Subject: Rotary axis for our benchtop routers

Hello,

We build small CNC routers and sell them from a catalogue to school labs and small workshops. Customers keep asking to engrave and mill round parts. We need a motor-driven rotary fourth axis with a 100 mm self-centring four-jaw chuck, bolted to the router's table. We expect to sell 1,000 a year.

It should grip round work from 3 to 80 mm, let a 20 mm bar pass right through, and carry 2.5 kg overhung from the chuck. Cutters push with up to 150 N in any direction, at up to 30 mm from the axis, so it must carry 4.5 N m for as long as a job lasts. Between cuts it should turn at 500 degrees a second. A 20 mm test bar must run true within 0.1 mm. Users tighten the chuck by hand, with up to 25 N m on the key.

The axis must lie 65 mm above the table, to suit our tailstock. The table has M8 tapped holes in two rows 88 mm apart, at 26 mm pitch along each row. Customers must also be able to fit the other chucks we sell, which have a 72 mm recess and three or four M8 threads on an 84 mm circle.

Our controller has a spare two-phase stepper driver with screw terminals, 36 V and 40 W, set to 4.2 A peak. It is written for 200-step motors and 1,200 full steps per turn of the work.

Please stay within 250 mm along the axis and 200 mm across, jaws included, and within 9 kg with all accessories, since one person lifts it on and off. It will work in dust and fine dry chips. Parts that wear should be standard trade items.

Regards

## Design

**What 150 N at 30 mm asks for**

The cutting torque is 150 N x 30 mm = 4.5 N m, held continuously. The same 150 N can bend the spindle from the front of the jaws, or pull along it. The payload adds 2.5 kg x 9.81 = 25 N. The controller fixes the reduction: 1,200 steps over a 200-step motor is 6:1.

A motor directly behind the spindle loses at once. It blocks the 20 mm bar, and a NEMA 23 stepper of 1.89 N m holding torque gives 1.34 N m on a microstepping driver (1.89 / √2). A worm drive leaves the bore free, but at 6:1 its lead is too steep to lock itself, and its tooth play would show in the cut at each reversal. A toothed belt has little play and lets the motor stand beside the spindle.

**Folding the motor back beside the block**

The motor hangs on a plate at the rear of the bearing block, its body pointing toward the chuck. Pointing the other way, its 76 mm would stand behind the belt and make the unit about 290 mm long, against 250 allowed. Folded back, the length is 223.5 mm from jaws to guard.

The shafts stand 82.7 mm apart. That leaves 19.5 mm between block and motor, enough to reach the 13 mm heads of the table bolts from above.

**A belt with three teeth in mesh**

Pulleys of 10 and 60 teeth at 5 mm pitch give 6:1 with a stock 360-5M-15 belt. It wraps the small pulley by 122.5 degrees, so three teeth carry. I allow 0.4 of the belt's lasting 268 N: 107 N at a pitch radius of 47.7 mm is 5.1 N m. That rating supposes at least 14 teeth on the small pulley, though. A 9 mm belt would carry at most 64 N, or 3.1 N m.

Pulleys of 12 and 72 teeth would put more teeth in mesh, but the large flange would pass about 4.5 mm above the table, where chips pack. With 60 teeth it clears by 14 mm, and the guard around it by almost 10.

At stall the motor gives 1.34 x 6 = 8.0 N m, which is 168 N in the belt: below the 268 N that its cords bear, but above the 107 N for three teeth. Whether it then jumps, when the motor was drawn out with 100 N (57 N in each run of the belt), must be worked out. I size shafts and keys for the full holding torque, 1.89 x 6 = 11.3 N m.

The large pulley is aluminium, turned and milled. The small one is steel, in one piece with its hub, because only about 1.2 mm of metal remains between its grooves and the 8 mm bore.

In the open, the belt could draw a finger onto the large pulley with up to 168 N. So a fixed guard covers the belt and both pulleys. It is folded from 1.5 mm aluminium sheet, with its corner seams welded, and fits over the motor plate's edges like a lid, held by three M3 screws. A 24 mm hole lets the 20 mm bar through, yet covers the rim of the spindle's turning end.

**A hollow spindle that keeps its preload**

The C45 spindle is 30 mm outside with a 22 mm bore. A standard key for a 30 mm shaft sits 4 mm deep and would just reach the bore. The low 6 x 4 key sits 2.5 mm deep and leaves 1.5 mm.

Two sealed 6006 bearings sit 71 mm apart. With cutter, payload, chuck and belt together, each sees under about 600 N, against a static rating of about 8 kN.

Aluminium and steel differ by 71 mm x 11 millionths x 30 K = 0.02 mm over a warm day's work, enough to jam or loosen two fixed bearings. So the front bearing locates the spindle, and the rear one slides under a wave washer of 190 N. That also exceeds a 150 N pull along the axis.

The locknut, at 40 N m, clamps pulley, spacer, both inner rings and a 58 mm sleeve against the spindle's collar. None of that force passes through the balls.

**Aluminium for the block and plate**

The block is an aluminium extrusion, sawn to 82 mm and machined. In cast iron it would weigh about 2 kg more and take the unit to about 10.2 kg. Its foot has three open slots a side for the table's M8 holes. Both bearing seats are finished in one set-up, so that they line up. The plate is 8 mm aluminium, milled from flat bar. It reaches 2.5 mm past the large pulley's flanges and so closes the guard from the front. A plate only as wide as the block would leave 16 mm of the pulley, and the belt's run onto it, open to fingers.

**A chuck that closes on 3 mm and opens to 80**

A separate steel flange is pressed on the spindle. It has a spigot for the 72 mm recess and six holes on 84 mm, which serve chucks with three screws or four.

The chuck body is sand-cast iron, since it is largely a ring-shaped cavity. Inside, a scroll with a 5.5 mm spiral moves all four jaws together. The spiral's lead angle stays under 2.5 degrees, so it locks without a latch.

Either of two opposite bevel pinions turns the scroll at 4:1. The key's 25 N m becomes 100 N m before friction, and I estimate 10 kN of grip in all. With a friction of 0.15, a 20 mm bar then slips at 10,000 x 0.15 x 0.010 = 15 N m, above the motor's stall.

The jaws travel 19 mm, from 2 to 40 mm across the tips. A second set with its steps reversed grips rims from 26 to 98 mm. Jaws, scroll and pinions are case-hardened 16MnCr5.

The tolerances of flange, guides and spiral add up, so I take the error out last. The flange's spigot and seat are ground on the spindle, then both jaw sets are ground in their own chuck on that spindle, until a 20 mm bar runs true within 0.08 mm.

The key's 7.8 mm square sees 25,000 / (0.208 x 7.8³) = 253 MPa in shear, so the shank is hardened 42CrMo4, which yields at about 520 MPa in shear. Its bar is 120 mm long: with the key level, its ends clear the table by 5 mm. Bent by 12.5 N m from each hand, it sees 12,500 / (0.098 x 7³) = 372 MPa, so its C45 must be hardened and tempered.

**Leads, assembly and service**

Four tinned leads run from the motor to the driver's terminals. No cable crosses a moving joint.

The chuck is built first and bolted to the finished flange. The front bearing is pressed into the block, and the spindle is drawn through it. Sleeve, wave washer and rear bearing slide in from behind, followed by the plate, spacer, large pulley and nut.

The motor slides 5 mm inward in its slots, so that the endless belt passes the flanges, and is then drawn out with 100 N. The guard goes on last. Apart from the guard, a belt change disturbs nothing else.

**Check against the brief**

- Grip 3 to 80 mm: met, from just over 2 to 98 mm with both jaw sets.
- 20 mm bar through: met, 22 mm bore and a 24 mm hole in the guard.
- 2.5 kg overhung: met, with under 600 N on bearings rated at about 8 kN. Unbolted, the unit tips at about 7 degrees, so it must be bolted down first. While the bolts are out, a loose aluminium prop holds up the empty chuck: it is 14.5 mm high, for the 15 mm between table and chuck. It stands behind the jaws, and must be taken out before the chuck turns.
- 4.5 N m continuous: not shown. The belt's 5.1 N m leaves out its sharp bend round 10 teeth, so its maker must confirm the life, or a finer pitch with more teeth be worked out. The motor's heat is to be tested. Without an encoder, the motor yields about 0.1 degree under this load, or 0.06 mm at 30 mm.
- 500 degrees a second: to be tested. It needs 500 rpm from the motor. With about 11 W lost in the windings, 40 W leaves at most 3.3 N m at that speed, so heavy cuts must turn slower.
- True within 0.1 mm: to be tested on each unit, which is ground to 0.08.
- 25 N m on the key: met by the key's square; its bar, the pinion's teeth and the grip are to be tested.
- 65 mm height, table holes (slots 88 mm apart at 26 mm pitch), other chucks (72 mm spigot, holes on 84 mm), driver (4.2 A motor) and 1,200 steps (200 x 6): met.
- Length 250 mm: met, 223.5 with the guard. Width 200 mm: met, 178.2 with the jaws fully open.
- 9 kg: met, 8.2 with key, spare jaws and prop.
- Dust and chips: bearings are sealed and the chuck is closed behind. The belt runs inside the guard, but fine dust can still enter at the spindle's bore, so this is to be tested.
- Standard wear parts: met for belt, bearings and motor; missed for jaws, scroll, pinions and pulleys, which are our own parts. A new set of jaws must also be ground in its own chuck on its own spindle, so the whole axis has to come back to our works. To ask the buyer: may these be spares from us on those terms, or must a trade chuck with the same 72 mm recess, and stock pulleys, replace them? That chuck's trueness, and whether a stock 10-tooth pulley takes the 8 mm shaft, would still have to be checked.
- 1,000 a year: the processes suit it; not costed.

Some weak spots remain. The chuck and its jaws turn in the open, so a school must run the unit inside a closed machine. To ask the buyer: are the schools' routers closed? If not, the chuck needs a guard, which isn't in the model yet. There is no brake, and position is lost when power goes. The belt pulls 25.5 mm from the motor's face, with more than the usual catalogue side load, which shortens the life of the motor's front bearing in heavy work. That life must be worked out from the maker's ratings; if it is short, the pulley needs an outboard bearing. Outward the jaws have no stop and wind right out, so a mark must be added where their second tooth leaves the spiral.

design.py (build123d, millimetres) builds the pieces and their assembly, and ends with product, the parts list, where each made piece names the folder of its shop programs. Its other words: bodies: what moves as one, the first standing still; joins: how the copies of a body hold; joints: a tree, each at 0 in the pose drawn; stops: copies that meet at the end of a range; couples: gears, screws, belts and cables; cables: drawn only; order: each copy with the way it comes from, and how far; show: about six seconds of the product at work; stands: false if it is held, hung or bolted down; mounted: what a wall, door or bench holds; beside: lies by the product; part_of: the larger machine; in_place: wound, tied or threaded where it sits; carries: the load of its use; yearly: how many are made in a year; spec: the ratings, loads, sizes and flows of such a product; drives: what moves each axis; tools: tool points with their payload; tolerances: datums, sizes and fits that matter, by piece. Part 1 of 2:

FILE: design.py
"""Benchtop CNC rotary axis: a stepper turns a 100 mm four-jaw scroll chuck through a 6:1 toothed belt."""

import functools
import math

from build123d import *


# The spindle runs along x; x = 0 is the block's front face.
CENTRE_H = 65
BORE = 22  # through chuck and spindle
EDGE = 0.5  # usual chamfer and lead-in
PRESS = 0.06  # interference of pressed pieces: twice the sum of their bands under "tolerances"

# Bearing block
BLOCK_L, BLOCK_W, BLOCK_EDGE_R = 82, 70, 1
FOOT_W, FOOT_T, FOOT_ROOT_R = 106, 20, 1.5
FOOT_SLOT_W, FOOT_SLOT_PITCH, FOOT_SLOT_Y = 9, 26, 44  # for M8 table bolts
BLOCK_CORE_D = 49
BEARING_ID, BEARING_OD, BEARING_W = 30, 55, 13  # 6006-2RS C3
SEAT_D, REAR_SEAT_D = BEARING_OD - 0.02, BEARING_OD + 0.01  # the front ring is pressed in (M7) and locates the spindle; the rear one slides (G7)
BEARING_PROUD, BEARING_FLOAT = 2, 1  # the rear bearing centres the plate, and has room to float in it
REAR_BEARING_X = BLOCK_L + BEARING_PROUD - BEARING_W
PRELOAD_D, PRELOAD_BORE, PRELOAD_T, PRELOAD_WAVES = 54.5, 47, 0.8, 3  # a wave washer preloads both bearings
PRELOAD_H, PRELOAD_FREE_H, PRELOAD_N = 2, 3.6, 190  # its height as fitted and free, and its force as fitted
REAR_SHOULDER_X = REAR_BEARING_X - PRELOAD_H
PLATE_SCREW_PITCH = 50

# Tapped holes: thread, pitch, tapped depth, drilled depth
PLATE_TAP = (6, 1, 14, 17)
MOUNT_TAP, COVER_TAP, STUD_TAP = (8, 1.25, 17.5, 21.5), (4, 0.7, 9, 11.5), (5, 0.8, 12, 31.5)

# Motor plate
PLATE_L, PLATE_H, PLATE_T, PLATE_EDGE = 168.5, 107, 8, 0.3  # it reaches past the large pulley, and closes the belt guard from the front
PLATE_CUT_X, PLATE_CUT_Y = 10, 37  # its lower corner is cut off from here, to clear the motor's leads
PLATE_OPENING_D, PLATE_SEAT_D, PLATE_SEAT_DEPTH = 50, BEARING_OD + 0.05, BEARING_PROUD + BEARING_FLOAT
PLATE_HOLE_D, PLATE_SINK_D, PLATE_SINK = 6.6, 11, 3.5
MOTOR_SLOT_W, PILOT_SLOT_W, SLOT_IN, SLOT_OUT = 5.5, 38.3, 5, 2  # the motor slides in until the belt passes its pulley's flange, and out to tension it

# Belt drive: a 360-5M-15 belt with round (HTD) teeth, on pulleys with the 5M groove of JB/T 7512
BELT_PITCH, BELT_TEETH, BELT_W, BELT_T = 5, 72, 15, 3.8
BELT_TOOTH_H, BELT_TOOTH_R, BELT_ROOT_R, BELT_FLANK, CORD_LINE = 2.06, 1.49, 0.43, 7, 0.572
LARGE_TEETH, SMALL_TEETH = 60, 10
RATIO = LARGE_TEETH / SMALL_TEETH
BELT_MODULE = BELT_PITCH / math.pi
GROOVE_DEPTH, GROOVE_TIP_R = 2.16, 0.48
GROOVE_FORM = {LARGE_TEETH: (1.52, 7), SMALL_TEETH: (1.56, 18)}  # root radius and flank angle: close on the large pulley, opened on the small one for the tooth's swing
LARGE_R, SMALL_R = LARGE_TEETH * BELT_MODULE / 2, SMALL_TEETH * BELT_MODULE / 2
TRACK_X, TRACK_W = 99.5, 16  # where the large pulley's teeth start, and their width
BELT_X = TRACK_X + (TRACK_W - BELT_W) / 2
CHEEK_D, CHEEK_BORE, CHEEK_T, CHEEK_FLAT_D, CHEEK_FLARE = 102, 86, 1, 95, 10
CHEEK_SEAT_D, LIP, LIP_UPRIGHT_W, LIP_UPRIGHT_H = 85.6, 0.8, 1.2, 0.55  # the lip is staked over the flange
PULLEY_RECESS_D, PULLEY_HUB_D, PULLEY_HUB_PROUD, PULLEY_RECESS_FLOOR = 80, 43, 1, 1.5
PULLEY_NUT_FACE = 14
SMALL_HUB_D, SMALL_HUB_L, SMALL_CHEEK_D, SMALL_CHEEK_T, SMALL_EDGE = 19, 13.5, 17.5, 1.4, 0.4
SMALL_NECK_D, SMALL_NECK_W = 10.3, 1.5  # the groove cutter runs out in a neck at each end of the teeth
SMALL_FRONT, SMALL_END = -SMALL_NECK_W - SMALL_HUB_L, BELT_W + SMALL_NECK_W + SMALL_CHEEK_T
SET_SCREW_D, SET_SCREW_L, SET_SCREW_Z = 4, 5, -5.5
SET_SCREW_ANGLES = (0, 90)  # the first bears on the shaft's flat; the second keeps the pulley from rocking

# Spindle
NOSE_D, NOSE_L = 36, 20.5
COLLAR_D, COLLAR_L, ABUTMENT_D, ABUTMENT_L = 46, 5, 37, 0.5
WAIST_D, RELIEF_W, RELIEF_D = 29.6, 2, 29.4
NUT_X = TRACK_X + PULLEY_NUT_FACE
NUT_PITCH, NUT_D, NUT_T, TAB_WASHER_T = 1.5, 45, 7, 1.25  # KM6 and MB6
THREAD_RELIEF_X, THREAD_RELIEF_D, THREAD_RELIEF_W, THREAD_L = NUT_X - 4, 27.7, 3, 9  # the relief lies inside the pulley, so the washer sits on full thread
SPINDLE_END = NUT_X + THREAD_L
KEY_W, KEY_H, KEY_L, KEY_SEAT, KEYWAY_TOP = 6, 4, 14, 2.5, 16.7  # DIN 6885-3
KEY_X = NUT_X - KEY_L - 0.8  # clear of the washer's tab
SPACER_D, SPACER_BORE, SPACER_EDGE = 35, 30.1, 0.3  # also of the sleeve between the inner rings
SLEEVE_L = REAR_BEARING_X - BEARING_W
SLIP = 0.03  # play of the pulley's seat
JOURNAL_D, REAR_JOURNAL_D = BEARING_ID + 0.01, BEARING_ID - 0.01  # the front one is tight (k5); the rear one slides (g5), and the nut clamps its ring
SPACER_L = TRACK_X - PULLEY_HUB_PROUD - REAR_BEARING_X - BEARING_W

# Belt guard: a lid over the motor plate's edges
GUARD_T, GUARD_FRONT, GUARD_DEPTH = 1.5, 0.5, SPINDLE_END + 2.5 - BLOCK_L
GUARD_PLAY = 0.3  # at the sides without screws
GUARD_BORE, GUARD_HOLE_D, GUARD_TAP = 24, 3.4, (3, 0.5, 6, 8)

# Chuck flange, for a K12-100 back: 72 recess, three M8 on 84
FLANGE_D, FLANGE_T, FLANGE_HUB_D, FLANGE_HUB_L = 98.5, 10, 60, 8
SPIGOT_D, SPIGOT_H, SPIGOT_PLAY = 72, 3, 0.02
MOUNT_CIRCLE, MOUNT_HOLE_D = 84, 9
MOUNT_ANGLES, SPARE_ANGLES = (30, 150, 270), (0, 90, 180)  # the spare holes serve chucks with four screws

# Chuck body: z = 0 is its face, and pinion 1 lies along +X
CHUCK_D, CHUCK_L, CHUCK_EDGE, CHUCK_BACK_EDGE = 100, 55, 1, 1.5
CHUCK_X = -(COLLAR_L + FLANGE_HUB_L + FLANGE_T + CHUCK_L)
CHUCK_TURN = 37  # pinion 1 above level
RECESS_DEPTH, CAVITY_D, CAVITY_FLOOR, HUB_D, HUB_END = 8.5, 71.6, 15.2, 42, 45
RUN, GUIDE_PLAY, HUB_PLAY = 0.05, 0.03, 0.04  # play of running fits, and of the close ones that centre the work: the jaws in their ways and the scroll on its hub
JAW_ANGLES = (45, 135, 225, 315)
JAW_W, GUIDE_TOP, GUIDE_H, GUIDE_GAP = 14, 3.5, 8, 7.5
UNDERCUT_W, SLOT_FLOOR = 14.6, 19
PINION_DEPTH, PINION_D, PINION_MOUTH_D, PINION_ANGLES = 34.5, 23, 27.5, (0, 180)
OILER_D, OILER_L, OILER_R, OILER_ANGLE, OIL_WAY_D = 6, 6, 23, 90, 3
DOT_D, DOT_PITCH, DOT_INSET = 1.5, 2.5, 3  # one to four dots tell which jaw belongs in which way
COVER_CIRCLE, COVER_ANGLES = 32.5, (90, 210, 330)

# Chuck cover
COVER_D, COVER_T, COVER_RIM_T, SKIRT_D, SKIRT_BORE, NOTCH_W = 71.7, 6.5, 4.5, 46.4, 42.2, 9
COVER_HOLE_D, COVER_SINK_D, COVER_SINK = 4.5, 8, 4.2

# Scroll: z = 0 is the top of its spiral
SCROLL_D, SCROLL_TOP, SCROLL_LAND = 71, CAVITY_FLOOR + RUN, 11.2
SPIRAL_PITCH = 5.5  # spiral, bevel teeth and the jaws' teeth stay as hardened, as the shop's wheels can't follow them
RIB_W, RIB_H, RIB_END_W, ARCS_A_TURN = 2.6, 3, 2, 12  # the rib is cut off where rim and bore thin it to RIB_END_W
SPIRAL_BASE_R = SPIRAL_PITCH / math.tau

# Straight bevel gears
RING_TEETH, PINION_TEETH, BEVEL_MODULE, BEVEL_PRESSURE = 40, 10, 1.8, 30
BEVEL_ADDENDUM, BEVEL_DEDENDUM, BEVEL_BACKLASH, BEVEL_ROOT_R = 0.9, 1.1, 0.2, 0.5
TOE, HEEL = 24, 35  # the teeth's ends, from the chuck's axis
RING_PITCH_R = RING_TEETH * BEVEL_MODULE / 2
PINION_CONE = math.atan2(PINION_TEETH, RING_TEETH)
MODULE_ANGLE = BEVEL_MODULE * math.cos(PINION_CONE) / RING_PITCH_R
APEX_Z = SCROLL_TOP - PINION_DEPTH

# Pinion: z is the distance from the chuck's axis
STUB_D, STUB_START, NECK_D, JOURNAL_START = 7, 14, 13, 37.5
PINION_END, DISH_D, DISH_DEPTH = 48, 21, 1
SOCKET, SOCKET_MOUTH_D, SOCKET_TURN = 8, 12, 25
SOCKET_FLOOR, SOCKET_PILOT_D, SOCKET_PILOT_FLOOR = 39.5, 8.2, 38.5
STUD_GROOVE_D, STUD_GROOVE_W, STUD_X = 19, 4.2, 42.7
STUD_PIN_D, STUD_L, STUD_THREAD_L, STUD_HEAD_D, STUD_HEAD_H = 4, 26, 7, 7, 3
STUD_SLOT_W, STUD_SLOT_H, STUD_SINK_D, STUD_SINK, STUD_RELIEF_D, STUD_RELIEF_W = 1, 1.3, 8, 3.5, 3.8, 1.6
STUD_Y = -(STUD_GROOVE_D + STUD_GROOVE_W) / 2

# Jaws: X runs outward from the gripping tip, and z = 0 is the chuck's face
JAW_L, JAW_TIP_W, JAW_BASE, JAW_TOOTH_H, JAW_TEETH = 41, 2, 14.9, 3, 6
JAW_WEB, JAW_TOOTH_PLAY, JAW_EDGE = 7.2, 0.25, 0.6
JAW_FIRST_TOOTH = 1.9  # so near the tip that each jaw has two teeth on the spiral, from closed to widest
JAW_RELIEF_W, JAW_RELIEF_DEPTH = 1, 0.5  # in the corners of the guide grooves, for the grinding wheel
JAW_LEVELS = (5, 12, 19)
# Tips and risers are ground last, in their own chuck on its own spindle, with the jaws tightened on a ring, until a 20 mm test bar runs true within 0.08.
# That leaves the tips hollow by 0.05; they are drawn flat
RISER_GRIND_AT, REVERSE_GRIND_AT = 3, 14  # the tips' distance from the axis while the risers of each set are ground
JAW_RISERS = [(x, x + RISER_GRIND_AT) for x in (29, 11.5)]  # place and radius of the low and the high riser, which grip in a bore
REVERSE_RISERS = [(x, x + REVERSE_GRIND_AT) for x in (12, 29)]  # these grip on a rim
SERRATION_W, SERRATION_DEPTH, SERRATION_LEVELS = 1.6, 1, (0, 3.4)  # square, as the shop has no double-angle cutter for a vee
TIP_NOTCH_DEPTH, TIP_NOTCH_LEVELS = 0.8, (2, 7.5, 13)
JAW_OPENING, JAW_CLOSED, JAW_WIDEST = 11, 1, 20  # the tips' distance from the axis

# Chuck key: z runs from its butt to its square
SHANK_D, SHANK_L, KEY_NECK_D, KEY_NECK_END, KEY_LENGTH, KEY_SQUARE = 14, 37, 11.5, 48.5, 61, 7.8
BAR_D, BAR_L, BAR_Z, BAR_EDGE = 7, 120, 10, 1
BAR_PRESS = 0.03  # between two ground faces
SPRING_WIRE, SPRING_GRIP, SPRING_FREE = 0.8, 0.04, 50  # the close turns are wound so many degrees further than they sit
SPRING_R, SPRING_EASE = (KEY_NECK_D + SPRING_WIRE - SPRING_GRIP) / 2, 0.3
SPRING_COILS = ((3, 1.3, 0), (0.5, 5.3, SPRING_EASE / 2), (3, 5.3, SPRING_EASE), (0.75, 1, SPRING_EASE))  # turns, pitch and distance from the neck

# Chuck prop: it stands under the chuck while the table's bolts are out
PROP_D, PROP_H = 30, CENTRE_H - CHUCK_D / 2 - 0.5

# Stepper motor, NEMA 23: z = 0 is its mounting face
MOTOR_W, MOTOR_L, MOTOR_CAP_L, MOTOR_FLANGE_T, MOTOR_HOLES = 56.4, 76, 11, 5, 47.14
MOTOR_FLAT, MOTOR_SCALLOP_R, MOTOR_CORNER_R, MOTOR_EDGE = 39, 4.2, 1.8, 0.4
MOTOR_PILOT_D, MOTOR_PILOT_H, SHAFT_D, SHAFT_L, SHAFT_FLAT, SHAFT_FLAT_L = 38.1, 1.6, 8, 35, 3.5, 30  # the long shaft reaches under the whole belt
SHAFT_PLAY = 0.01  # of its end in the pulley
TIE_AT, TIE_D, TIE_HEAD_D, TIE_SINK, TIE_NOTCH_W = (25.2, 16), 3, 5.2, 3, 5.8
ROTOR_D, AIR_GAP, ROTOR_CUP_L, MAGNET_T, MAGNET_D = 35, 0.1, 12, 2, 30
YOKE_D, POLE_W, POLE_SHOE_W, POLE_SHOE_T, POLES = 51, 6, 11.5, 1.5, 8
COIL_T, COIL_FROM, COIL_TO = 2.5, 19.5, 24.5
MOTOR_BEARING_D, MOTOR_BEARING_W, MOTOR_BEARING_Z, WAVE_WASHER_T = 22, 7, (-8.5, -73.5), 0.5
REAR_HOLE_D, GROMMET_W, GROMMET_L, GROMMET_H, GROMMET_Z = 10, 12, 5, 2.5, -69
LEAD_D, LEAD_CORE_D, LEAD_PITCH = 1.7, 1.1, 2.2


def sin(degrees):
    return math.sin(math.radians(degrees))


def cos(degrees):
    return math.cos(math.radians(degrees))


def tan(degrees):
    return math.tan(math.radians(degrees))


def polar(r, degrees, centre=(0, 0)):
    return (centre[0] + r * cos(degrees), centre[1] + r * sin(degrees))


def centre_distance():
    """The distance at which the belt is taut."""
    distance = LARGE_R * 2
    for _ in range(40):
        slant = math.asin((LARGE_R - SMALL_R) / distance)
        wrapped = math.pi * (LARGE_R + SMALL_R) + 2 * slant * (LARGE_R - SMALL_R)
        distance = (BELT_TEETH * BELT_PITCH - wrapped) / (2 * math.cos(slant))
    return distance


CENTRES = centre_distance()
PLATE_SCREWS = [(u * PLATE_SCREW_PITCH / 2, v * PLATE_SCREW_PITCH / 2) for u, v in ((1, 1), (-1, 1), (-1, -1), (1, -1))]
MOTOR_SCREWS = [(u * MOTOR_HOLES / 2, v * MOTOR_HOLES / 2) for u, v in ((1, 1), (-1, 1), (-1, -1), (1, -1))]
TIE_SCREWS = [(u * TIE_AT[0], v * TIE_AT[1]) for u, v in ((1, 1), (-1, 1), (-1, -1), (1, -1))]
GUARD_SCREWS = [*[Pos(x, -PLATE_H / 2, PLATE_T / 2) * Rot(90, 0, 0) for x in (-30, 95)], Pos(-PLATE_H / 2, 0, PLATE_T / 2) * Rot(0, -90, 0)]  # two on the plate's top edge, one on its side
FOOT_SLOTS = [BLOCK_L / 2 + k * FOOT_SLOT_PITCH for k in (-1, 0, 1)]
MOUNT_SCREWS = [polar(MOUNT_CIRCLE / 2, a) for a in MOUNT_ANGLES]
FLANGE_HOLES = [polar(MOUNT_CIRCLE / 2, a) for a in sorted(MOUNT_ANGLES + SPARE_ANGLES)]
COVER_SCREWS = [polar(COVER_CIRCLE / 2, a) for a in COVER_ANGLES]
STUDS = [(STUD_X, STUD_Y), (-STUD_X, STUD_Y)]
OILER_AT = polar(OILER_R, OILER_ANGLE)
BELOW = (Align.CENTER, Align.CENTER, Align.MAX)
ABOVE = (Align.CENTER, Align.CENTER, Align.MIN)


def half_section(*points):
    """The section of a turned shape, as (radius, z)."""
    with BuildSketch(Plane.XZ) as section:
        Polygon(*points, align=None)
    return section.sketch


def ring_section(bore, outside, z0, z1, edge=EDGE):
    """The section of a ring with its four edges broken."""
    a, b = bore / 2, outside / 2
    return half_section((a + edge, z0), (b - edge, z0), (b, z0 + edge), (b, z1 - edge), (b - edge, z1), (a + edge, z1), (a, z1 - edge), (a, z0 + edge))


@functools.cache
def drilled(d, depth):
    """A blind hole down from z = 0, with the drill's point."""
    with BuildPart() as hole:
        revolve(half_section((0, 0), (d / 2, 0), (d / 2, -depth), (0, -depth - d / 2 / tan(70))), Axis.Z)
    return hole.part


@functools.cache
def tapped(d, pitch, depth, drill_depth):
    """A blind tapped hole down from z = 0."""
    with BuildPart() as hole:
        add(drilled(tap_drill(d, pitch), drill_depth))
        Cylinder(d / 2, depth, align=BELOW)
    return hole.part


def tap_drill(d, pitch):
    return math.ceil(round((d - pitch) * 10, 3)) / 10


# ---------------------------------------------------------------- frame
# Block and plate: Z is the spindle's axis, X points to the motor and Y down.


def block_section(stock=0):
    """The extruded section; stock is left under the foot."""
    side, foot = BLOCK_W / 2, FOOT_W / 2
    ledge = CENTRE_H - FOOT_T
    half = [(side, -side, BLOCK_EDGE_R), (side, ledge, FOOT_ROOT_R), (foot, ledge, BLOCK_EDGE_R), (foot, CENTRE_H + stock, stock)]
    corners = half + [(-x, y, r) for x, y, r in reversed(half)]
    with BuildSketch() as section:
        Polygon(*[c[:2] for c in corners], align=None)
        for x, y, r in corners:
            if r:
                fillet(section.vertices().sort_by_distance((x, y, 0))[0], r)
    return section.sketch


def make_bearing_block():
    seat, rear = SEAT_D / 2, REAR_SEAT_D / 2
    with BuildPart() as block:
        extrude(block_section(), BLOCK_L, dir=(0, 0, 1))
        revolve(half_section((0, 0), (seat + EDGE, 0), (seat, EDGE), (seat, BEARING_W), (BLOCK_CORE_D / 2, BEARING_W), (BLOCK_CORE_D / 2, REAR_SHOULDER_X),
                             (rear, REAR_SHOULDER_X), (rear, BLOCK_L - EDGE), (rear + EDGE, BLOCK_L), (0, BLOCK_L)), Axis.Z, mode=Mode.SUBTRACT)
        with BuildSketch(Plane.XZ.offset(-CENTRE_H)):
            with Locations(*[(side * FOOT_W / 2, z) for side in (-1, 1) for z in FOOT_SLOTS]):
                SlotCenterToCenter(FOOT_W - 2 * FOOT_SLOT_Y, FOOT_SLOT_W)
        extrude(amount=FOOT_T, mode=Mode.SUBTRACT)
        with Locations(*[(x, y, BLOCK_L) for x, y in PLATE_SCREWS]):
            add(tapped(*PLATE_TAP), mode=Mode.SUBTRACT)
    return block.part


def plate_outline(play=0):
    """The plate's corners; play is added at the sides that take no guard screws."""
    near, far, low = -PLATE_H / 2, PLATE_L - PLATE_H / 2 + play, PLATE_H / 2 + play
    return [(near, near), (far, near), (far, PLATE_CUT_Y + play), (PLATE_CUT_X, low), (near, low)]


def make_motor_plate():
    slide = SLOT_IN + SLOT_OUT
    middle = CENTRES + (SLOT_OUT - SLOT_IN) / 2
    with BuildPart() as plate:
        with Locations((-PLATE_H / 2, -PLATE_H / 2)):
            Box(PLATE_L, PLATE_H, PLATE_T, align=Align.MIN)
        chamfer(plate.edges(), PLATE_EDGE)
        cut_from, cut_to = plate_outline()[2:4]
        with BuildSketch():
            Polygon(cut_from, (PLATE_L, PLATE_H), cut_to, align=None)
        extrude(amount=PLATE_T, dir=(0, 0, 1), mode=Mode.SUBTRACT)
        with Locations(*GUARD_SCREWS):
            add(tapped(*GUARD_TAP), mode=Mode.SUBTRACT)
        revolve(half_section((0, 0), (PLATE_SEAT_D / 2 + EDGE, 0), (PLATE_SEAT_D / 2, EDGE), (PLATE_SEAT_D / 2, PLATE_SEAT_DEPTH),
                             (PLATE_OPENING_D / 2, PLATE_SEAT_DEPTH), (PLATE_OPENING_D / 2, PLATE_T), (0, PLATE_T)), Axis.Z, mode=Mode.SUBTRACT)
        with Locations(*[(x, y, PLATE_T) for x, y in PLATE_SCREWS]):
            CounterBoreHole(PLATE_HOLE_D / 2, PLATE_SINK_D / 2, PLATE_SINK)
        with BuildSketch():
            with Locations((middle, 0)):
                SlotCenterToCenter(slide, PILOT_SLOT_W)
                with Locations(*MOTOR_SCREWS):
                    SlotCenterToCenter(slide, MOTOR_SLOT_W)
        extrude(amount=PLATE_T, mode=Mode.SUBTRACT)
    return plate.part


def make_belt_guard():
    """z = 0 is the plate's front face. Folded from sheet, with welded corner seams; the bends are drawn sharp."""
    with BuildPart() as guard:
        with BuildSketch(Plane.XY.offset(GUARD_FRONT)):
            Polygon(*plate_outline(GUARD_PLAY), align=None)
            offset(amount=GUARD_T)
        extrude(amount=GUARD_DEPTH + GUARD_T - GUARD_FRONT, dir=(0, 0, 1))
        with BuildSketch():
            Polygon(*plate_outline(GUARD_PLAY), align=None)
        extrude(amount=GUARD_DEPTH, dir=(0, 0, 1), mode=Mode.SUBTRACT)
        with Locations((0, 0, GUARD_DEPTH)):
            Cylinder(GUARD_BORE / 2, 4 * GUARD_T, mode=Mode.SUBTRACT)
        with Locations(*GUARD_SCREWS):
            Cylinder(GUARD_HOLE_D / 2, 4 * GUARD_T, mode=Mode.SUBTRACT)
    return guard.part


# ---------------------------------------------------------------- spindle


def spindle_outline(stock=0):
    """From the nose to the threaded end; stock is left on nose and journals for grinding."""
    nose, collar, crest = (NOSE_D + PRESS) / 2 + stock, COLLAR_D / 2, BEARING_ID / 2
    journal, sliding, seat, rear = JOURNAL_D / 2 + stock, REAR_JOURNAL_D / 2 + stock, (BEARING_ID - SLIP) / 2 + stock, REAR_BEARING_X + BEARING_W
    front, relief = -COLLAR_L - NOSE_L, THREAD_RELIEF_X
    return [(nose - EDGE, front), (nose, front + 3 * EDGE), (nose, -COLLAR_L), (collar - EDGE, -COLLAR_L), (collar, EDGE - COLLAR_L),
            (collar, -ABUTMENT_L - EDGE), (collar - EDGE, -ABUTMENT_L), (ABUTMENT_D / 2, -ABUTMENT_L), (ABUTMENT_D / 2, 0),
            (RELIEF_D / 2, 0), (RELIEF_D / 2, RELIEF_W), (journal, RELIEF_W), (journal, BEARING_W + 1), (WAIST_D / 2, BEARING_W + 3),
            (WAIST_D / 2, REAR_BEARING_X - 4), (sliding, REAR_BEARING_X - 2), (sliding, rear + 1), (seat, rear + 1), (seat, relief),
            (THREAD_RELIEF_D / 2, relief), (THREAD_RELIEF_D / 2, relief + THREAD_RELIEF_W), (crest, relief + THREAD_RELIEF_W),
            (crest, SPINDLE_END - 1), (crest - 1, SPINDLE_END)]


def make_spindle():
    front = -COLLAR_L - NOSE_L
    with BuildPart() as spindle:
        revolve(half_section(*spindle_outline(), (BORE / 2 + EDGE, SPINDLE_END), (BORE / 2, SPINDLE_END - EDGE), (BORE / 2, front + EDGE), (BORE / 2 + EDGE, front)), Axis.Z)
        with BuildSketch(Plane.YZ.offset(BEARING_ID / 2 - KEY_SEAT)):  # one way for the key and the washer's tab
            with Locations((0, SPINDLE_END)):
                SlotOverall(2 * (SPINDLE_END - KEY_X), KEY_W, rotation=90)
        extrude(amount=KEY_H, mode=Mode.SUBTRACT)
    return spindle.part


def make_chuck_flange():
    """z = 0 is the face that the chuck seats on. That face and the spigot are ground after the flange is pressed on its spindle."""
    rim, hub, spigot, bore, back = FLANGE_D / 2, FLANGE_HUB_D / 2, (SPIGOT_D - SPIGOT_PLAY) / 2, NOSE_D / 2, -FLANGE_T - FLANGE_HUB_L
    with BuildPart() as flange:
        revolve(half_section((bore + EDGE, SPIGOT_H), (spigot - EDGE, SPIGOT_H), (spigot, SPIGOT_H - EDGE), (spigot, 0), (rim - EDGE, 0), (rim, -EDGE),
                             (rim, EDGE - FLANGE_T), (rim - EDGE, -FLANGE_T), (hub, -FLANGE_T), (hub, back + EDGE), (hub - EDGE, back),
                             (bore + EDGE, back), (bore, back + EDGE), (bore, SPIGOT_H - EDGE)), Axis.Z)
        with Locations(*[Pos(x, y, -FLANGE_T) * Rot(180, 0, 0) for x, y in FLANGE_HOLES]):
            CounterSinkHole(MOUNT_HOLE_D / 2, MOUNT_HOLE_D / 2 + EDGE, FLANGE_T, 90)
    return flange.part


def make_spacer():
    with BuildPart() as spacer:
        revolve(ring_section(SPACER_BORE, SPACER_D, 0, SPACER_L, SPACER_EDGE), Axis.Z)
    return spacer.part


def make_bearing_sleeve():
    """Between the inner rings: the nut's force runs through it to the spindle's collar, and not through the balls."""
    with BuildPart() as sleeve:
        revolve(ring_section(SPACER_BORE, SPACER_D, 0, SLEEVE_L, SPACER_EDGE), Axis.Z)
    return sleeve.part


# ---------------------------------------------------------------- belt drive
# Pulleys: z = 0 is the front end of the teeth.


def groove_flank(teeth):
    """Half of the groove on +X: the centres of its root and of the tooth's tip, where the flank leaves each, and where the tip meets the rim."""
    rim, (root_r, flank) = teeth * BELT_MODULE / 2 - CORD_LINE, GROOVE_FORM[teeth]
    root = (rim - GROOVE_DEPTH + root_r, 0)
    run = math.sqrt((rim - GROOVE_TIP_R) ** 2 - (root_r + GROOVE_TIP_R - root[0] * sin(flank)) ** 2) - root[0] * cos(flank)
    low = polar(root_r, 90 + flank, root)
    high = polar(run, flank, low)
    tip = polar(GROOVE_TIP_R, 90 + flank, high)
    return root, tip, low, high, tuple(v * rim / (rim - GROOVE_TIP_R) for v in tip)


def pulley_grooves(teeth):
    """Round grooves between rounded tips; one lies on +X."""
    root, _, low, high, top = groove_flank(teeth)
    with BuildSketch() as groove:
        with BuildLine():
            ThreePointArc(low, (root[0] - GROOVE_FORM[teeth][0], 0), (low[0], -low[1]))
            for side in (1, -1):
                a, b, c = ((x, side * y) for x, y in (low, high, top))
                Line(a, b)
                RadiusArc(b, c, -side * GROOVE_TIP_R)
                Line(c, (c[0] + 1, c[1]))
            Line((top[0] + 1, top[1]), (top[0] + 1, -top[1]))
        make_face()
    with BuildSketch() as grooves:
        with PolarLocations(0, teeth):
            add(groove.sketch)
    return grooves.sketch


def make_spindle_pulley(staked=True):
    """As delivered, with both lips staked over the flanges; or with the lips still upright."""
    rim, seat, recess, hub, bore = LARGE_R - CORD_LINE, CHEEK_SEAT_D / 2, PULLEY_RECESS_D / 2, PULLEY_HUB_D / 2, BEARING_ID / 2
    face = -CHEEK_T - LIP
    if staked:
        lip = [(recess, face), (seat + LIP, face), (seat + LIP, -CHEEK_T), (seat, -CHEEK_T), (seat, 0), (rim, 0)]
    else:
        lip = [(recess, face), (seat - LIP_UPRIGHT_W, face), (seat - LIP_UPRIGHT_W, face - LIP_UPRIGHT_H), (seat, face - LIP_UPRIGHT_H), (seat, 0), (rim, 0)]
    with BuildPart() as pulley:
        revolve(half_section((bore, EDGE - PULLEY_HUB_PROUD), (bore + EDGE, -PULLEY_HUB_PROUD), (hub, -PULLEY_HUB_PROUD), (hub, PULLEY_RECESS_FLOOR), (recess, PULLEY_RECESS_FLOOR),
                             *lip, *[(r, TRACK_W - z) for r, z in reversed(lip)],
                             (recess, PULLEY_NUT_FACE), (bore + EDGE, PULLEY_NUT_FACE), (bore, PULLEY_NUT_FACE - EDGE)), Axis.Z)
        extrude(pulley_grooves(LARGE_TEETH), TRACK_W, dir=(0, 0, 1), mode=Mode.SUBTRACT)
        Box(KEYWAY_TOP, KEY_W, 2 * TRACK_W, align=(Align.MIN, Align.CENTER, Align.CENTER), mode=Mode.SUBTRACT)
    return pulley.part


def cheek_face(offset, reach=CHEEK_D / 2):
    """A face of the pulley flange, from its bore outward: the belt's side, or the other at an offset of one thickness."""
    knee, run = CHEEK_FLAT_D / 2, (reach - CHEEK_FLAT_D / 2) / cos(CHEEK_FLARE)
    return [(CHEEK_BORE / 2, offset), (knee - offset * tan(CHEEK_FLARE / 2), offset),
            (reach - offset * sin(CHEEK_FLARE), run * sin(CHEEK_FLARE) + offset * cos(CHEEK_FLARE))]


def make_pulley_flange():
    with BuildPart() as cheek:
        revolve(half_section(*cheek_face(0), *reversed(cheek_face(CHEEK_T))), Axis.Z)
    return cheek.part


def make_motor_pulley():
    """Hub, teeth and flange in one piece."""
    rim, neck, hub, cheek, bore, e = SMALL_R - CORD_LINE, SMALL_NECK_D / 2, SMALL_HUB_D / 2, SMALL_CHEEK_D / 2, SHAFT_D / 2, SMALL_EDGE
    inner = BELT_W + SMALL_NECK_W
    with BuildPart() as pulley:
        revolve(half_section((bore + e, SMALL_FRONT), (hub - e, SMALL_FRONT), (hub, SMALL_FRONT + e), (hub, -SMALL_NECK_W), (neck, -SMALL_NECK_W), (neck, 0),
                             (rim, 0), (rim, BELT_W), (neck, BELT_W), (neck, inner), (cheek, inner), (cheek, SMALL_END - e), (cheek - e, SMALL_END),
                             (bore + e, SMALL_END), (bore, SMALL_END - e), (bore, SMALL_FRONT + e)), Axis.Z)
        extrude(pulley_grooves(SMALL_TEETH), BELT_W, dir=(0, 0, 1), mode=Mode.SUBTRACT)
        with Locations(*[Pos(0, 0, SET_SCREW_Z) * Rot(0, 0, a) * Rot(0, 90, 0) for a in SET_SCREW_ANGLES]):
            Cylinder(SET_SCREW_D / 2, SMALL_HUB_D, align=ABOVE, mode=Mode.SUBTRACT)
    return pulley.part


BELT_SLANT = math.degrees(math.asin((LARGE_R - SMALL_R) / CENTRES))
BELT_SPAN = CENTRES * cos(BELT_SLANT)
LARGE_WRAP, SMALL_WRAP = LARGE_R * math.radians(180 + 2 * BELT_SLANT), SMALL_R * math.radians(180 - 2 * BELT_SLANT)
BELT_PHASE = math.radians((BELT_SLANT - 90 - CHUCK_TURN) % (360 / LARGE_TEETH)) * LARGE_R  # to the first tooth in the large pulley
SMALL_TURN = (BELT_SLANT - 90 + math.degrees((BELT_PHASE - LARGE_WRAP - BELT_SPAN) / SMALL_R)) % (-360 / SMALL_TEETH)


def on_belt(s, out):
    """The point s along the cords from where they run onto the large pulley, and out from them."""
    s %= BELT_TEETH * BELT_PITCH
    start = 90 - BELT_SLANT
    if s <= LARGE_WRAP:
        return polar(LARGE_R + out, start + math.degrees(s / LARGE_R))
    if (s := s - LARGE_WRAP) <= BELT_SPAN:
        return polar(s, BELT_SLANT, polar(LARGE_R + out, -start))
    if (s := s - BELT_SPAN) <= SMALL_WRAP:
        return polar(SMALL_R + out, math.degrees(s / SMALL_R) - start, (CENTRES, 0))
    return polar(s - SMALL_WRAP, 180 - BELT_SLANT, polar(SMALL_R + out, start, (CENTRES, 0)))


def belt_outline(out):
    marks = (0, LARGE_WRAP, LARGE_WRAP + BELT_SPAN, LARGE_WRAP + BELT_SPAN + SMALL_WRAP)
    a, b, c, d = (on_belt(s, out) for s in marks)
    with BuildSketch() as outline:
        with BuildLine():
            ThreePointArc(a, (-LARGE_R - out, 0), b)
            Line(b, c)
            ThreePointArc(c, (CENTRES + SMALL_R + out, 0), d)
            Line(d, a)
        make_face()
    return outline.sketch


def make_belt():
    with BuildSketch() as tooth:  # X points out of the belt, from its land
        centre = (BELT_TOOTH_R - BELT_TOOTH_H, 0)
        low = polar(BELT_TOOTH_R, 90 + BELT_FLANK, centre)
        high = polar((BELT_ROOT_R * (sin(BELT_FLANK) - 1) - low[0]) / cos(BELT_FLANK), BELT_FLANK, low)
        foot = high[1] + BELT_ROOT_R * cos(BELT_FLANK)
        with BuildLine():
            ThreePointArc(low, (-BELT_TOOTH_H, 0), (low[0], -low[1]))
            for side in (1, -1):
                Line((low[0], side * low[1]), (high[0], side * high[1]))
                RadiusArc((high[0], side * high[1]), (0, side * foot), -side * BELT_ROOT_R)
                Line((0, side * foot), (CORD_LINE, side * foot))
            Line((CORD_LINE, foot), (CORD_LINE, -foot))
        make_face()
    with BuildPart() as belt:
        with BuildSketch():
            add(belt_outline(BELT_T - BELT_TOOTH_H - CORD_LINE))
            add(belt_outline(-CORD_LINE), mode=Mode.SUBTRACT)
            places = [(Vector(on_belt(s, -CORD_LINE)), Vector(on_belt(s, 0))) for s in (BELT_PHASE + k * BELT_PITCH for k in range(BELT_TEETH))]
            with Locations(*[Plane(land, x_dir=cord - land, z_dir=(0, 0, 1)) for land, cord in places]):
                add(tooth.sketch)
        extrude(amount=BELT_W)
    return belt.part


# ---------------------------------------------------------------- chuck


WAY_DOTS = [polar(JAW_W / 2 + DOT_INSET, a + 90, polar(CHUCK_D / 2 - 2 * DOT_INSET - k * DOT_PITCH, a)) for n, a in enumerate(JAW_ANGLES, 1) for k in range(n)]


def make_chuck_body():
    rim, recess, cavity, hub, bore = CHUCK_D / 2, SPIGOT_D / 2, CAVITY_D / 2, (HUB_D - HUB_PLAY) / 2, BORE / 2
    mouth = (PINION_MOUTH_D - PINION_D) / 2
    with BuildPart() as body:
        revolve(half_section((bore + EDGE, 0), (rim - CHUCK_EDGE, 0), (rim, -CHUCK_EDGE), (rim, CHUCK_BACK_EDGE - CHUCK_L), (rim - CHUCK_BACK_EDGE, -CHUCK_L),
                             (recess + EDGE, -CHUCK_L), (recess, EDGE - CHUCK_L), (recess, RECESS_DEPTH - CHUCK_L), (cavity, RECESS_DEPTH - CHUCK_L),
                             (cavity, -CAVITY_FLOOR), (hub, -CAVITY_FLOOR), (hub, EDGE - HUB_END), (hub - EDGE, -HUB_END), (bore, -HUB_END), (bore, -EDGE)), Axis.Z)
        for angle in JAW_ANGLES[:2]:  # each way runs right across
            with BuildSketch(Plane.YZ.rotated((0, 0, angle))):
                Rectangle(JAW_W, GUIDE_TOP, align=(Align.CENTER, Align.MAX))
                Rectangle(GUIDE_GAP, SLOT_FLOOR, align=(Align.CENTER, Align.MAX))
                with Locations((0, -SLOT_FLOOR)):
                    Rectangle(UNDERCUT_W, SLOT_FLOOR - GUIDE_TOP - GUIDE_H, align=(Align.CENTER, Align.MIN))
            extrude(amount=rim + 1, both=True, mode=Mode.SUBTRACT)
        with BuildPart(mode=Mode.PRIVATE) as pinion_way:
            revolve(half_section((0, 0), (STUB_D / 2, 0), (STUB_D / 2, TOE), (PINION_D / 2, TOE), (PINION_D / 2, rim - mouth), (PINION_MOUTH_D / 2 + 1, rim + 1), (0, rim + 1)), Axis.Z)
        with Locations(*[Pos(0, 0, -PINION_DEPTH) * Rot(0, 0, a) * Rot(0, 90, 0) for a in PINION_ANGLES]):
            add(pinion_way.part, mode=Mode.SUBTRACT)
        for places, depth, tap in ((MOUNT_SCREWS, CHUCK_L, MOUNT_TAP), (STUDS, CHUCK_L, STUD_TAP), (COVER_SCREWS, HUB_END, COVER_TAP)):
            with Locations(*[(x, y, -depth) for x, y in places]):
                add(tapped(*tap), rotation=(180, 0, 0), mode=Mode.SUBTRACT)
        with Locations(*[(x, y, -CHUCK_L) for x, y in STUDS]):
            Cylinder(STUD_SINK_D / 2, STUD_SINK, align=ABOVE, mode=Mode.SUBTRACT)
        with Locations(OILER_AT):
            Cylinder(OILER_D / 2, OILER_L, align=BELOW, mode=Mode.SUBTRACT)
            Cylinder(OIL_WAY_D / 2, CAVITY_FLOOR, align=BELOW, mode=Mode.SUBTRACT)
        with Locations(*WAY_DOTS):
            Cone(0, DOT_D / 2, DOT_D / 2, align=BELOW, mode=Mode.SUBTRACT)
    return body.part


SKIRT_L = HUB_END - SCROLL_TOP - SCROLL_LAND - 2 * RUN
NOTCH_CENTRE = HUB_END - PINION_DEPTH


def make_chuck_cover():
    """z = 0 seats on the hub. The skirt keeps the scroll forward, and is notched for the pinions' tips."""
    bore, inside, skirt, rim = BORE / 2, SKIRT_BORE / 2, SKIRT_D / 2, COVER_D / 2
    with BuildPart() as cover:
        revolve(half_section((bore, 0), (inside, 0), (inside, SKIRT_L - 0.3), (inside + 0.3, SKIRT_L), (skirt, SKIRT_L), (skirt, COVER_RIM_T - COVER_T), (rim, COVER_RIM_T - COVER_T),
                             (rim, EDGE - COVER_T), (rim - EDGE, -COVER_T), (bore, -COVER_T)), Axis.Z)
        with Locations((0, 0, NOTCH_CENTRE - NOTCH_W / 2)):
            Box(COVER_D, NOTCH_W, SKIRT_L, align=ABOVE, mode=Mode.SUBTRACT)
        with Locations(*[Pos(x, y, -COVER_T) * Rot(180, 0, 0) for x, y in COVER_SCREWS]):
            CounterBoreHole(COVER_HOLE_D / 2, COVER_SINK_D / 2, COVER_SINK, COVER_T)
    return cover.part


# The spiral grows anticlockwise. Its outer flank lies at this distance along +X, under the first tooth of jaw 1 less the angle between them.
JAW_TOOTH_W = SPIRAL_PITCH - RIB_W - JAW_TOOTH_PLAY
SPIRAL_START = JAW_OPENING + JAW_FIRST_TOOTH - (SPIRAL_PITCH - RIB_W) / 2 - SPIRAL_PITCH * JAW_ANGLES[0] / 360


def spiral_angle(reach):
    """Where the rib's outer flank lies that far out."""
    return (reach - SPIRAL_START) / SPIRAL_PITCH * 360


RIB_FROM, RIB_TO = spiral_angle(HUB_D / 2 + RIB_END_W), spiral_angle(SCROLL_D / 2 - RIB_END_W + RIB_W)


def spiral_arcs(start, end, inset=0):
    """The rib's outer flank, or a line inset from it, as tangent arcs: (first point, last point, radius)."""
    step = 360 / ARCS_A_TURN
    eye = SPIRAL_PITCH / ARCS_A_TURN / (2 * sin(step / 2))
    arcs = []
    for k in range(math.floor(start / step + 0.5), math.ceil(end / step + 0.5)):
        centre, radius = polar(eye, k * step + 90), SPIRAL_START + SPIRAL_PITCH * k / ARCS_A_TURN - inset
        arcs.append((polar(radius, max((k - 0.5) * step, start), centre), polar(radius, min((k + 0.5) * step, end), centre), radius))
    return arcs


def ring_gap(r):
    """A gap of the ring gear at that radius: the height of the point where its flanks would meet."""
    half_gap = r * math.pi / RING_TEETH / 2 + BEVEL_BACKLASH / 2
    return APEX_Z + r * math.tan(PINION_CONE) + half_gap / tan(BEVEL_PRESSURE)


def ring_tip(r):
    return APEX_Z + r * math.tan(PINION_CONE - BEVEL_ADDENDUM * MODULE_ANGLE)


def make_scroll():
    bore, rim = HUB_D / 2, SCROLL_D / 2
    outer, inner = spiral_arcs(RIB_FROM, RIB_TO), spiral_arcs(RIB_FROM, RIB_TO, RIB_W)
    with BuildPart() as gap:
        for r in (TOE - 1, rim + 1):
            point, tip = ring_gap(r), ring_tip(r) - 0.2
            half = (point - tip) * tan(BEVEL_PRESSURE)
            with BuildSketch(Plane.YZ.offset(r)) as section:
                Polygon((0, point), (-half, tip), (half, tip), align=None)
                fillet(section.vertices().sort_by(Axis.Y)[-1], BEVEL_ROOT_R)
        loft(ruled=True)
    with BuildPart() as scroll:
        revolve(half_section((bore, -RIB_H), (rim, -RIB_H), (rim, ring_tip(rim)), (TOE, ring_tip(TOE)), (TOE - EDGE, -SCROLL_LAND),
                             (bore + 0.3, -SCROLL_LAND), (bore, 0.3 - SCROLL_LAND)), Axis.Z)
        with PolarLocations(0, RING_TEETH):
            add(gap.part, mode=Mode.SUBTRACT)
        with BuildSketch():
            with BuildLine():
                for first, last, radius in outer + inner:
                    RadiusArc(first, last, -radius)
                Line(outer[0][0], inner[0][0])
                Line(outer[-1][1], inner[-1][1])
            make_face()
            Circle(rim, mode=Mode.INTERSECT)
            Circle(bore, mode=Mode.SUBTRACT)
        extrude(amount=RIB_H, dir=(0, 0, -1))
    return scroll.part


PINION_TIP_SLOPE = math.tan(PINION_CONE + BEVEL_ADDENDUM * MODULE_ANGLE)
PINION_ROOT_SLOPE = math.tan(PINION_CONE - BEVEL_DEDENDUM * MODULE_ANGLE)


def pinion_flank(steps=6):
    """One flank of the gap on +X at z = 1, from the base cone to past the tip: a spherical involute."""
    base = math.asin(math.sin(PINION_CONE) * cos(BEVEL_PRESSURE))
    top = math.atan(PINION_TIP_SLOPE * 1.03)

    def involute(cone):
        return math.acos(min(math.cos(cone) / math.cos(base), 1)) / math.sin(base) - math.acos(min(math.tan(base) / math.tan(cone), 1))

    cones = [base + (top - base) * (k / steps) ** 1.5 for k in range(steps + 1)]
    return [polar(math.tan(cone), 90 / PINION_TEETH + math.degrees(involute(cone) - involute(PINION_CONE))) for cone in cones]


def pinion_outline(stock=0):
    """From the tip to the dished end; stock is left on both journals for grinding."""
    stub, journal, groove = (STUB_D - RUN) / 2 + stock, (PINION_D - RUN) / 2 + stock, STUD_GROOVE_D / 2
    return [(stub - EDGE, STUB_START), (stub, STUB_START + EDGE), (stub, TOE), (TOE * PINION_TIP_SLOPE, TOE), (HEEL * PINION_TIP_SLOPE, HEEL),
            (NECK_D / 2, HEEL), (NECK_D / 2, JOURNAL_START), (journal, JOURNAL_START),
            (journal, STUD_X - STUD_GROOVE_W / 2), (groove, STUD_X - STUD_GROOVE_W / 2), (groove, STUD_X + STUD_GROOVE_W / 2), (journal, STUD_X + STUD_GROOVE_W / 2),
            (journal, PINION_END - EDGE), (journal - EDGE, PINION_END)]


SOCKET_CONE = [(DISH_D / 2, PINION_END), (SOCKET_MOUTH_D / 2, PINION_END - DISH_DEPTH), (SOCKET_PILOT_D / 2, PINION_END - DISH_DEPTH - (SOCKET_MOUTH_D - SOCKET_PILOT_D) / 2)]


def make_pinion():
    flank = pinion_flank()
    with BuildPart() as gap:
        for z in (TOE - EDGE, HEEL + EDGE):
            left, right = [(x * z, y * z) for x, y in flank], [(x * z, -y * z) for x, y in flank]
            with BuildSketch(Plane.XY.offset(z)):
                with BuildLine():
                    Spline(*left)
                    Polyline(left[-1], (left[-1][0] + 1, 0), right[-1])
                    Spline(*reversed(right))
                    ThreePointArc(right[0], (PINION_ROOT_SLOPE * z, 0), left[0])
                make_face()
        loft(ruled=True)
    with BuildPart() as pinion:
        revolve(half_section((0, STUB_START), *pinion_outline(), *SOCKET_CONE, (SOCKET_PILOT_D / 2, SOCKET_PILOT_FLOOR), (0, SOCKET_PILOT_FLOOR)), Axis.Z)
        with PolarLocations(0, PINION_TEETH, start_angle=180 / PINION_TEETH):
            add(gap.part, mode=Mode.SUBTRACT)
        with Locations((0, 0, SOCKET_FLOOR)):
            Box(SOCKET, SOCKET, PINION_END, rotation=(0, 0, SOCKET_TURN), align=ABOVE, mode=Mode.SUBTRACT)
    return pinion.part


STUD_OUTLINE = [(STUD_PIN_D / 2 - EDGE, -STUD_L), (STUD_PIN_D / 2, EDGE - STUD_L), (STUD_PIN_D / 2, -STUD_THREAD_L), (STUD_TAP[0] / 2, EDGE - STUD_THREAD_L),
                (STUD_TAP[0] / 2, -STUD_RELIEF_W), (STUD_RELIEF_D / 2, -STUD_RELIEF_W), (STUD_RELIEF_D / 2, 0), (STUD_HEAD_D / 2, 0), (STUD_HEAD_D / 2, STUD_HEAD_H)]


def make_retaining_stud():
    """z = 0 is the underside of its head. The plain end lies in the pinion's groove."""
    with BuildPart() as stud:
        revolve(half_section((0, -STUD_L), *STUD_OUTLINE, (0, STUD_HEAD_H)), Axis.Z)
        with Locations((0, 0, STUD_HEAD_H)):
            Box(STUD_HEAD_D + 1, STUD_SLOT_W, STUD_SLOT_H, align=BELOW, mode=Mode.SUBTRACT)
    return stud.part


JAW_HALF = (JAW_W - GUIDE_PLAY) / 2
JAW_BEVEL = JAW_HALF - JAW_TIP_W / 2
JAW_GROOVE_TOP, JAW_GROOVE_BOTTOM = -GUIDE_TOP + GUIDE_PLAY / 2, -GUIDE_TOP - GUIDE_H - GUIDE_PLAY / 2
TOOTH_HOLLOW_R, TOOTH_CROWN_R = SCROLL_D / 2, HUB_D / 2  # no rounder and no flatter than any part of the spiral


def jaw_teeth(number):
    """The middle of each tooth; each jaw's lie a quarter pitch further out than the last one's."""
    return [JAW_FIRST_TOOTH + SPIRAL_PITCH * (k + (number - 1) / len(JAW_ANGLES)) for k in range(JAW_TEETH)]


def jaw_dots(number):
    """On the land behind the teeth."""
    return [(JAW_L - DOT_INSET, DOT_PITCH * (k - (number - 1) / 2)) for k in range(number)]


def across_jaw(x, radius, half, centre_y=0):
    """Both ends of an arc that crosses the jaw at x, bent about the chuck's axis."""
    return [(x - radius + math.sqrt(radius**2 - (y - centre_y) ** 2), y) for y in (-half, half)]


def make_jaw(number, reverse=False):
    low, high, wide = JAW_LEVELS[0], JAW_LEVELS[-1], JAW_HALF + 1
    with BuildSketch() as plan:
        Polygon((0, -JAW_TIP_W / 2), (JAW_BEVEL, -JAW_HALF), (JAW_L, -JAW_HALF), (JAW_L, JAW_HALF), (JAW_BEVEL, JAW_HALF), (0, JAW_TIP_W / 2), align=None)
    with BuildPart() as jaw:
        with BuildSketch(Plane.XY.offset(-JAW_BASE)):
            add(plan.sketch)
        extrude(amount=JAW_BASE + high)
        chamfer(jaw.edges().group_by(Axis.Z)[-1].filter_by(Axis.X), JAW_EDGE)
        with BuildSketch(Plane.XY.offset(-JAW_BASE)):
            for x in jaw_teeth(number):
                hollow = across_jaw(x - JAW_TOOTH_W / 2, TOOTH_HOLLOW_R, wide, SPIRAL_BASE_R)
                crown = across_jaw(x + JAW_TOOTH_W / 2, TOOTH_CROWN_R, wide, SPIRAL_BASE_R)
                with BuildLine():
                    RadiusArc(*hollow, -TOOTH_HOLLOW_R)
                    RadiusArc(*crown, -TOOTH_CROWN_R)
                    Line(hollow[0], crown[0])
                    Line(hollow[1], crown[1])
                make_face()
            add(plan.sketch, mode=Mode.INTERSECT)
        extrude(amount=JAW_TOOTH_H, dir=(0, 0, -1))
        with Locations(*[(JAW_L / 2, side * (JAW_WEB + JAW_W) / 2, JAW_GROOVE_TOP) for side in (-1, 1)]):
            Box(JAW_L + 2, JAW_W, JAW_GROOVE_TOP - JAW_GROOVE_BOTTOM, align=BELOW, mode=Mode.SUBTRACT)
        with Locations(*[(JAW_L / 2, side * JAW_WEB / 2, z) for side in (-1, 1) for z in (JAW_GROOVE_TOP, JAW_GROOVE_BOTTOM + JAW_RELIEF_W)]):
            Box(JAW_L + 2, 2 * JAW_RELIEF_DEPTH, JAW_RELIEF_W, align=BELOW, mode=Mode.SUBTRACT)
        bite = SERRATION_DEPTH if reverse else -SERRATION_DEPTH
        for (x, radius), level in zip(REVERSE_RISERS if reverse else JAW_RISERS, JAW_LEVELS):
            for z, height, into in [(level, high, 0)] + [(level + up, SERRATION_W, bite) for up in SERRATION_LEVELS]:
                ends = across_jaw(x + into, radius + into, wide)
                far = -1 if reverse else JAW_L + 1
                with BuildSketch(Plane.XY.offset(z)):
                    with BuildLine():
                        RadiusArc(*ends, -(radius + into))
                        Polyline(ends[1], (far, wide), (far, -wide), ends[0])
                    make_face()
                extrude(amount=height, dir=(0, 0, 1), mode=Mode.SUBTRACT)
        with Locations(*[(x, y, -JAW_BASE) for x, y in jaw_dots(number)]):
            Cone(DOT_D / 2, 0, DOT_D / 2, align=ABOVE, mode=Mode.SUBTRACT)
        if not reverse:
            with Locations(*[(0, 0, z) for z in TIP_NOTCH_LEVELS]):
                Box(2 * TIP_NOTCH_DEPTH, JAW_W, SERRATION_W, align=ABOVE, mode=Mode.SUBTRACT)
    return jaw.part


def make_reverse_jaw(number):
    return make_jaw(number, reverse=True)


# ---------------------------------------------------------------- chuck key

KEY_OUTLINE = [(SHANK_D / 2 - 1, 0), (SHANK_D / 2, 1), (SHANK_D / 2, SHANK_L - EDGE), (SHANK_D / 2 - EDGE, SHANK_L), (KEY_NECK_D / 2, SHANK_L),
               (KEY_NECK_D / 2, KEY_LENGTH - 1), (KEY_NECK_D / 2 - 1, KEY_LENGTH)]


def make_key_shank():
    with BuildPart() as shank:
        revolve(half_section((0, 0), *KEY_OUTLINE, (0, KEY_LENGTH)), Axis.Z)
        with BuildSketch(Plane.XY.offset(KEY_NECK_END)):
            Circle(SHANK_D)
            Rectangle(KEY_SQUARE, KEY_SQUARE, mode=Mode.SUBTRACT)
        extrude(amount=KEY_LENGTH, mode=Mode.SUBTRACT)
        with Locations((0, 0, BAR_Z)):
            Cylinder(BAR_D / 2, 2 * SHANK_D, rotation=(0, 90, 0), mode=Mode.SUBTRACT)
    return shank.part


def make_key_bar():
    """Only its middle is tight in the shank."""
    with BuildPart() as bar:
        Cylinder((BAR_D - RUN) / 2, BAR_L)
        chamfer(bar.edges().filter_by(GeomType.CIRCLE), BAR_EDGE)
        Cylinder((BAR_D + BAR_PRESS) / 2, SHANK_D)
    return bar.part

def make_key_spring():
    """Its close turns grip the key's neck; the open ones push the key out of the socket when it is let go."""
    points, angle, z = [(SPRING_R, 0, 0)], 0, 0
    for turns, pitch, ease in SPRING_COILS:
        centre = polar(SPRING_R + ease, angle + 180, points[-1])
        for _ in range(round(turns * 12)):
            angle, z = angle + 30, z + pitch / 12
            points.append((*polar(SPRING_R + ease, angle, centre), z))
    with BuildPart() as spring:
        with BuildLine() as coil:
            Spline(*points)
        with BuildSketch(Plane(coil.line @ 0, z_dir=coil.line % 0)):
            Circle(SPRING_WIRE / 2)
        sweep(path=coil.line, is_frenet=True)
    return spring.part


def make_chuck_prop():
    with BuildPart() as prop:
        Cylinder(PROP_D / 2, PROP_H, align=ABOVE)
        chamfer(prop.edges().filter_by(GeomType.CIRCLE), EDGE)
    return prop.part


# ---------------------------------------------------------------- bought: stepper motor


def motor_outline():
    with BuildSketch() as outline:
        Rectangle(MOTOR_W, MOTOR_FLAT)
        Rectangle(MOTOR_FLAT, MOTOR_W)
        fillet([v for v in outline.vertices() if abs(abs(v.X) - abs(v.Y)) < 1], MOTOR_SCALLOP_R)
        fillet([v for v in outline.vertices() if max(abs(v.X), abs(v.Y)) > MOTOR_W / 2 - 0.01], MOTOR_CORNER_R)
        with Locations(*TIE_SCREWS):
            Circle(TIE_D / 2, mode=Mode.SUBTRACT)
    return outline.sketch


def make_motor_front_cap():
    seat = MOTOR_BEARING_Z[0] + MOTOR_BEARING_W
    with BuildPart() as cap:
        with BuildSketch():
            RectangleRounded(MOTOR_W, MOTOR_W, 1)
            with Locations(*MOTOR_SCREWS):
                Circle(5 / 2, mode=Mode.SUBTRACT)
            with Locations(*TIE_SCREWS):
                Circle(TIE_D / 2, mode=Mode.SUBTRACT)
        extrude(amount=-MOTOR_FLANGE_T)
        chamfer(cap.faces().sort_by(Axis.Z)[-1].outer_wire().edges(), MOTOR_EDGE)
        with BuildSketch(Plane.XY.offset(-MOTOR_FLANGE_T)):
            add(motor_outline())
        extrude(amount=MOTOR_CAP_L - MOTOR_FLANGE_T, dir=(0, 0, -1))
        Cylinder(MOTOR_PILOT_D / 2, MOTOR_PILOT_H, align=ABOVE)
        with BuildSketch():
            with Locations(*[(math.copysign(MOTOR_W / 2, x), y) for x, y in TIE_SCREWS]):
                SlotCenterToCenter(MOTOR_W - 2 * TIE_AT[0], TIE_NOTCH_W)
        extrude(amount=-TIE_SINK, mode=Mode.SUBTRACT)
        revolve(half_section((0, MOTOR_PILOT_H), (REAR_HOLE_D / 2, MOTOR_PILOT_H), (REAR_HOLE_D / 2, seat), (MOTOR_BEARING_D / 2, seat),
                             (MOTOR_BEARING_D / 2, -MOTOR_CAP_L), (0, -MOTOR_CAP_L)), Axis.Z, mode=Mode.SUBTRACT)
        revolve(half_section((MAGNET_D / 2, -MOTOR_CAP_L), (YOKE_D / 2, -MOTOR_CAP_L), (YOKE_D / 2, -MOTOR_FLANGE_T), (MAGNET_D / 2, -MOTOR_FLANGE_T)), Axis.Z, mode=Mode.SUBTRACT)
    return cap.part


def make_motor_rear_cap():
    top, seat = MOTOR_CAP_L - MOTOR_L, MOTOR_BEARING_Z[1] - WAVE_WASHER_T
    with BuildPart() as cap:
        with BuildSketch(Plane.XY.offset(-MOTOR_L)):
            add(motor_outline())
        extrude(amount=MOTOR_CAP_L, dir=(0, 0, 1))
        chamfer(cap.faces().sort_by(Axis.Z)[0].outer_wire().edges(), MOTOR_EDGE)
        revolve(half_section((0, -MOTOR_L), (REAR_HOLE_D / 2, -MOTOR_L), (REAR_HOLE_D / 2, seat), (MOTOR_BEARING_D / 2, seat), (MOTOR_BEARING_D / 2, top), (0, top)), Axis.Z, mode=Mode.SUBTRACT)
        revolve(half_section((MAGNET_D / 2, top), (YOKE_D / 2, top), (YOKE_D / 2, seat + 1), (MAGNET_D / 2, seat + 1)), Axis.Z, mode=Mode.SUBTRACT)
        with Locations((0, MOTOR_W / 2, GROMMET_Z)):
            Box(GROMMET_W, 2 * GROMMET_L, GROMMET_L, mode=Mode.SUBTRACT)
    return cap.part


STACK_L = MOTOR_L - 2 * MOTOR_CAP_L
LEAD_PLACES = [(k - 1.5) * LEAD_PITCH for k in range(4)]


def make_motor_stator():
    with BuildPart() as stator:
        with BuildSketch(Plane.XY.offset(-MOTOR_CAP_L)):
            add(motor_outline())
            Circle(YOKE_D / 2, mode=Mode.SUBTRACT)
            with PolarLocations(0, POLES):
                Rectangle(YOKE_D / 2 + 0.5, POLE_W, align=(Align.MIN, Align.CENTER))
                Rectangle(ROTOR_D / 2 + POLE_SHOE_T, POLE_SHOE_W, align=(Align.MIN, Align.CENTER))
            Circle(ROTOR_D / 2 + AIR_GAP, mode=Mode.SUBTRACT)
        extrude(amount=STACK_L, dir=(0, 0, -1))
    return stator.part


def make_motor_coil():
    with BuildPart() as coil:
        with BuildSketch(Plane.YZ.offset(COIL_FROM)):
            RectangleRounded(POLE_W + 2 * COIL_T, STACK_L + 2 * COIL_T, COIL_T)
            Rectangle(POLE_W, STACK_L, mode=Mode.SUBTRACT)
        extrude(amount=COIL_TO - COIL_FROM)
    return coil.part
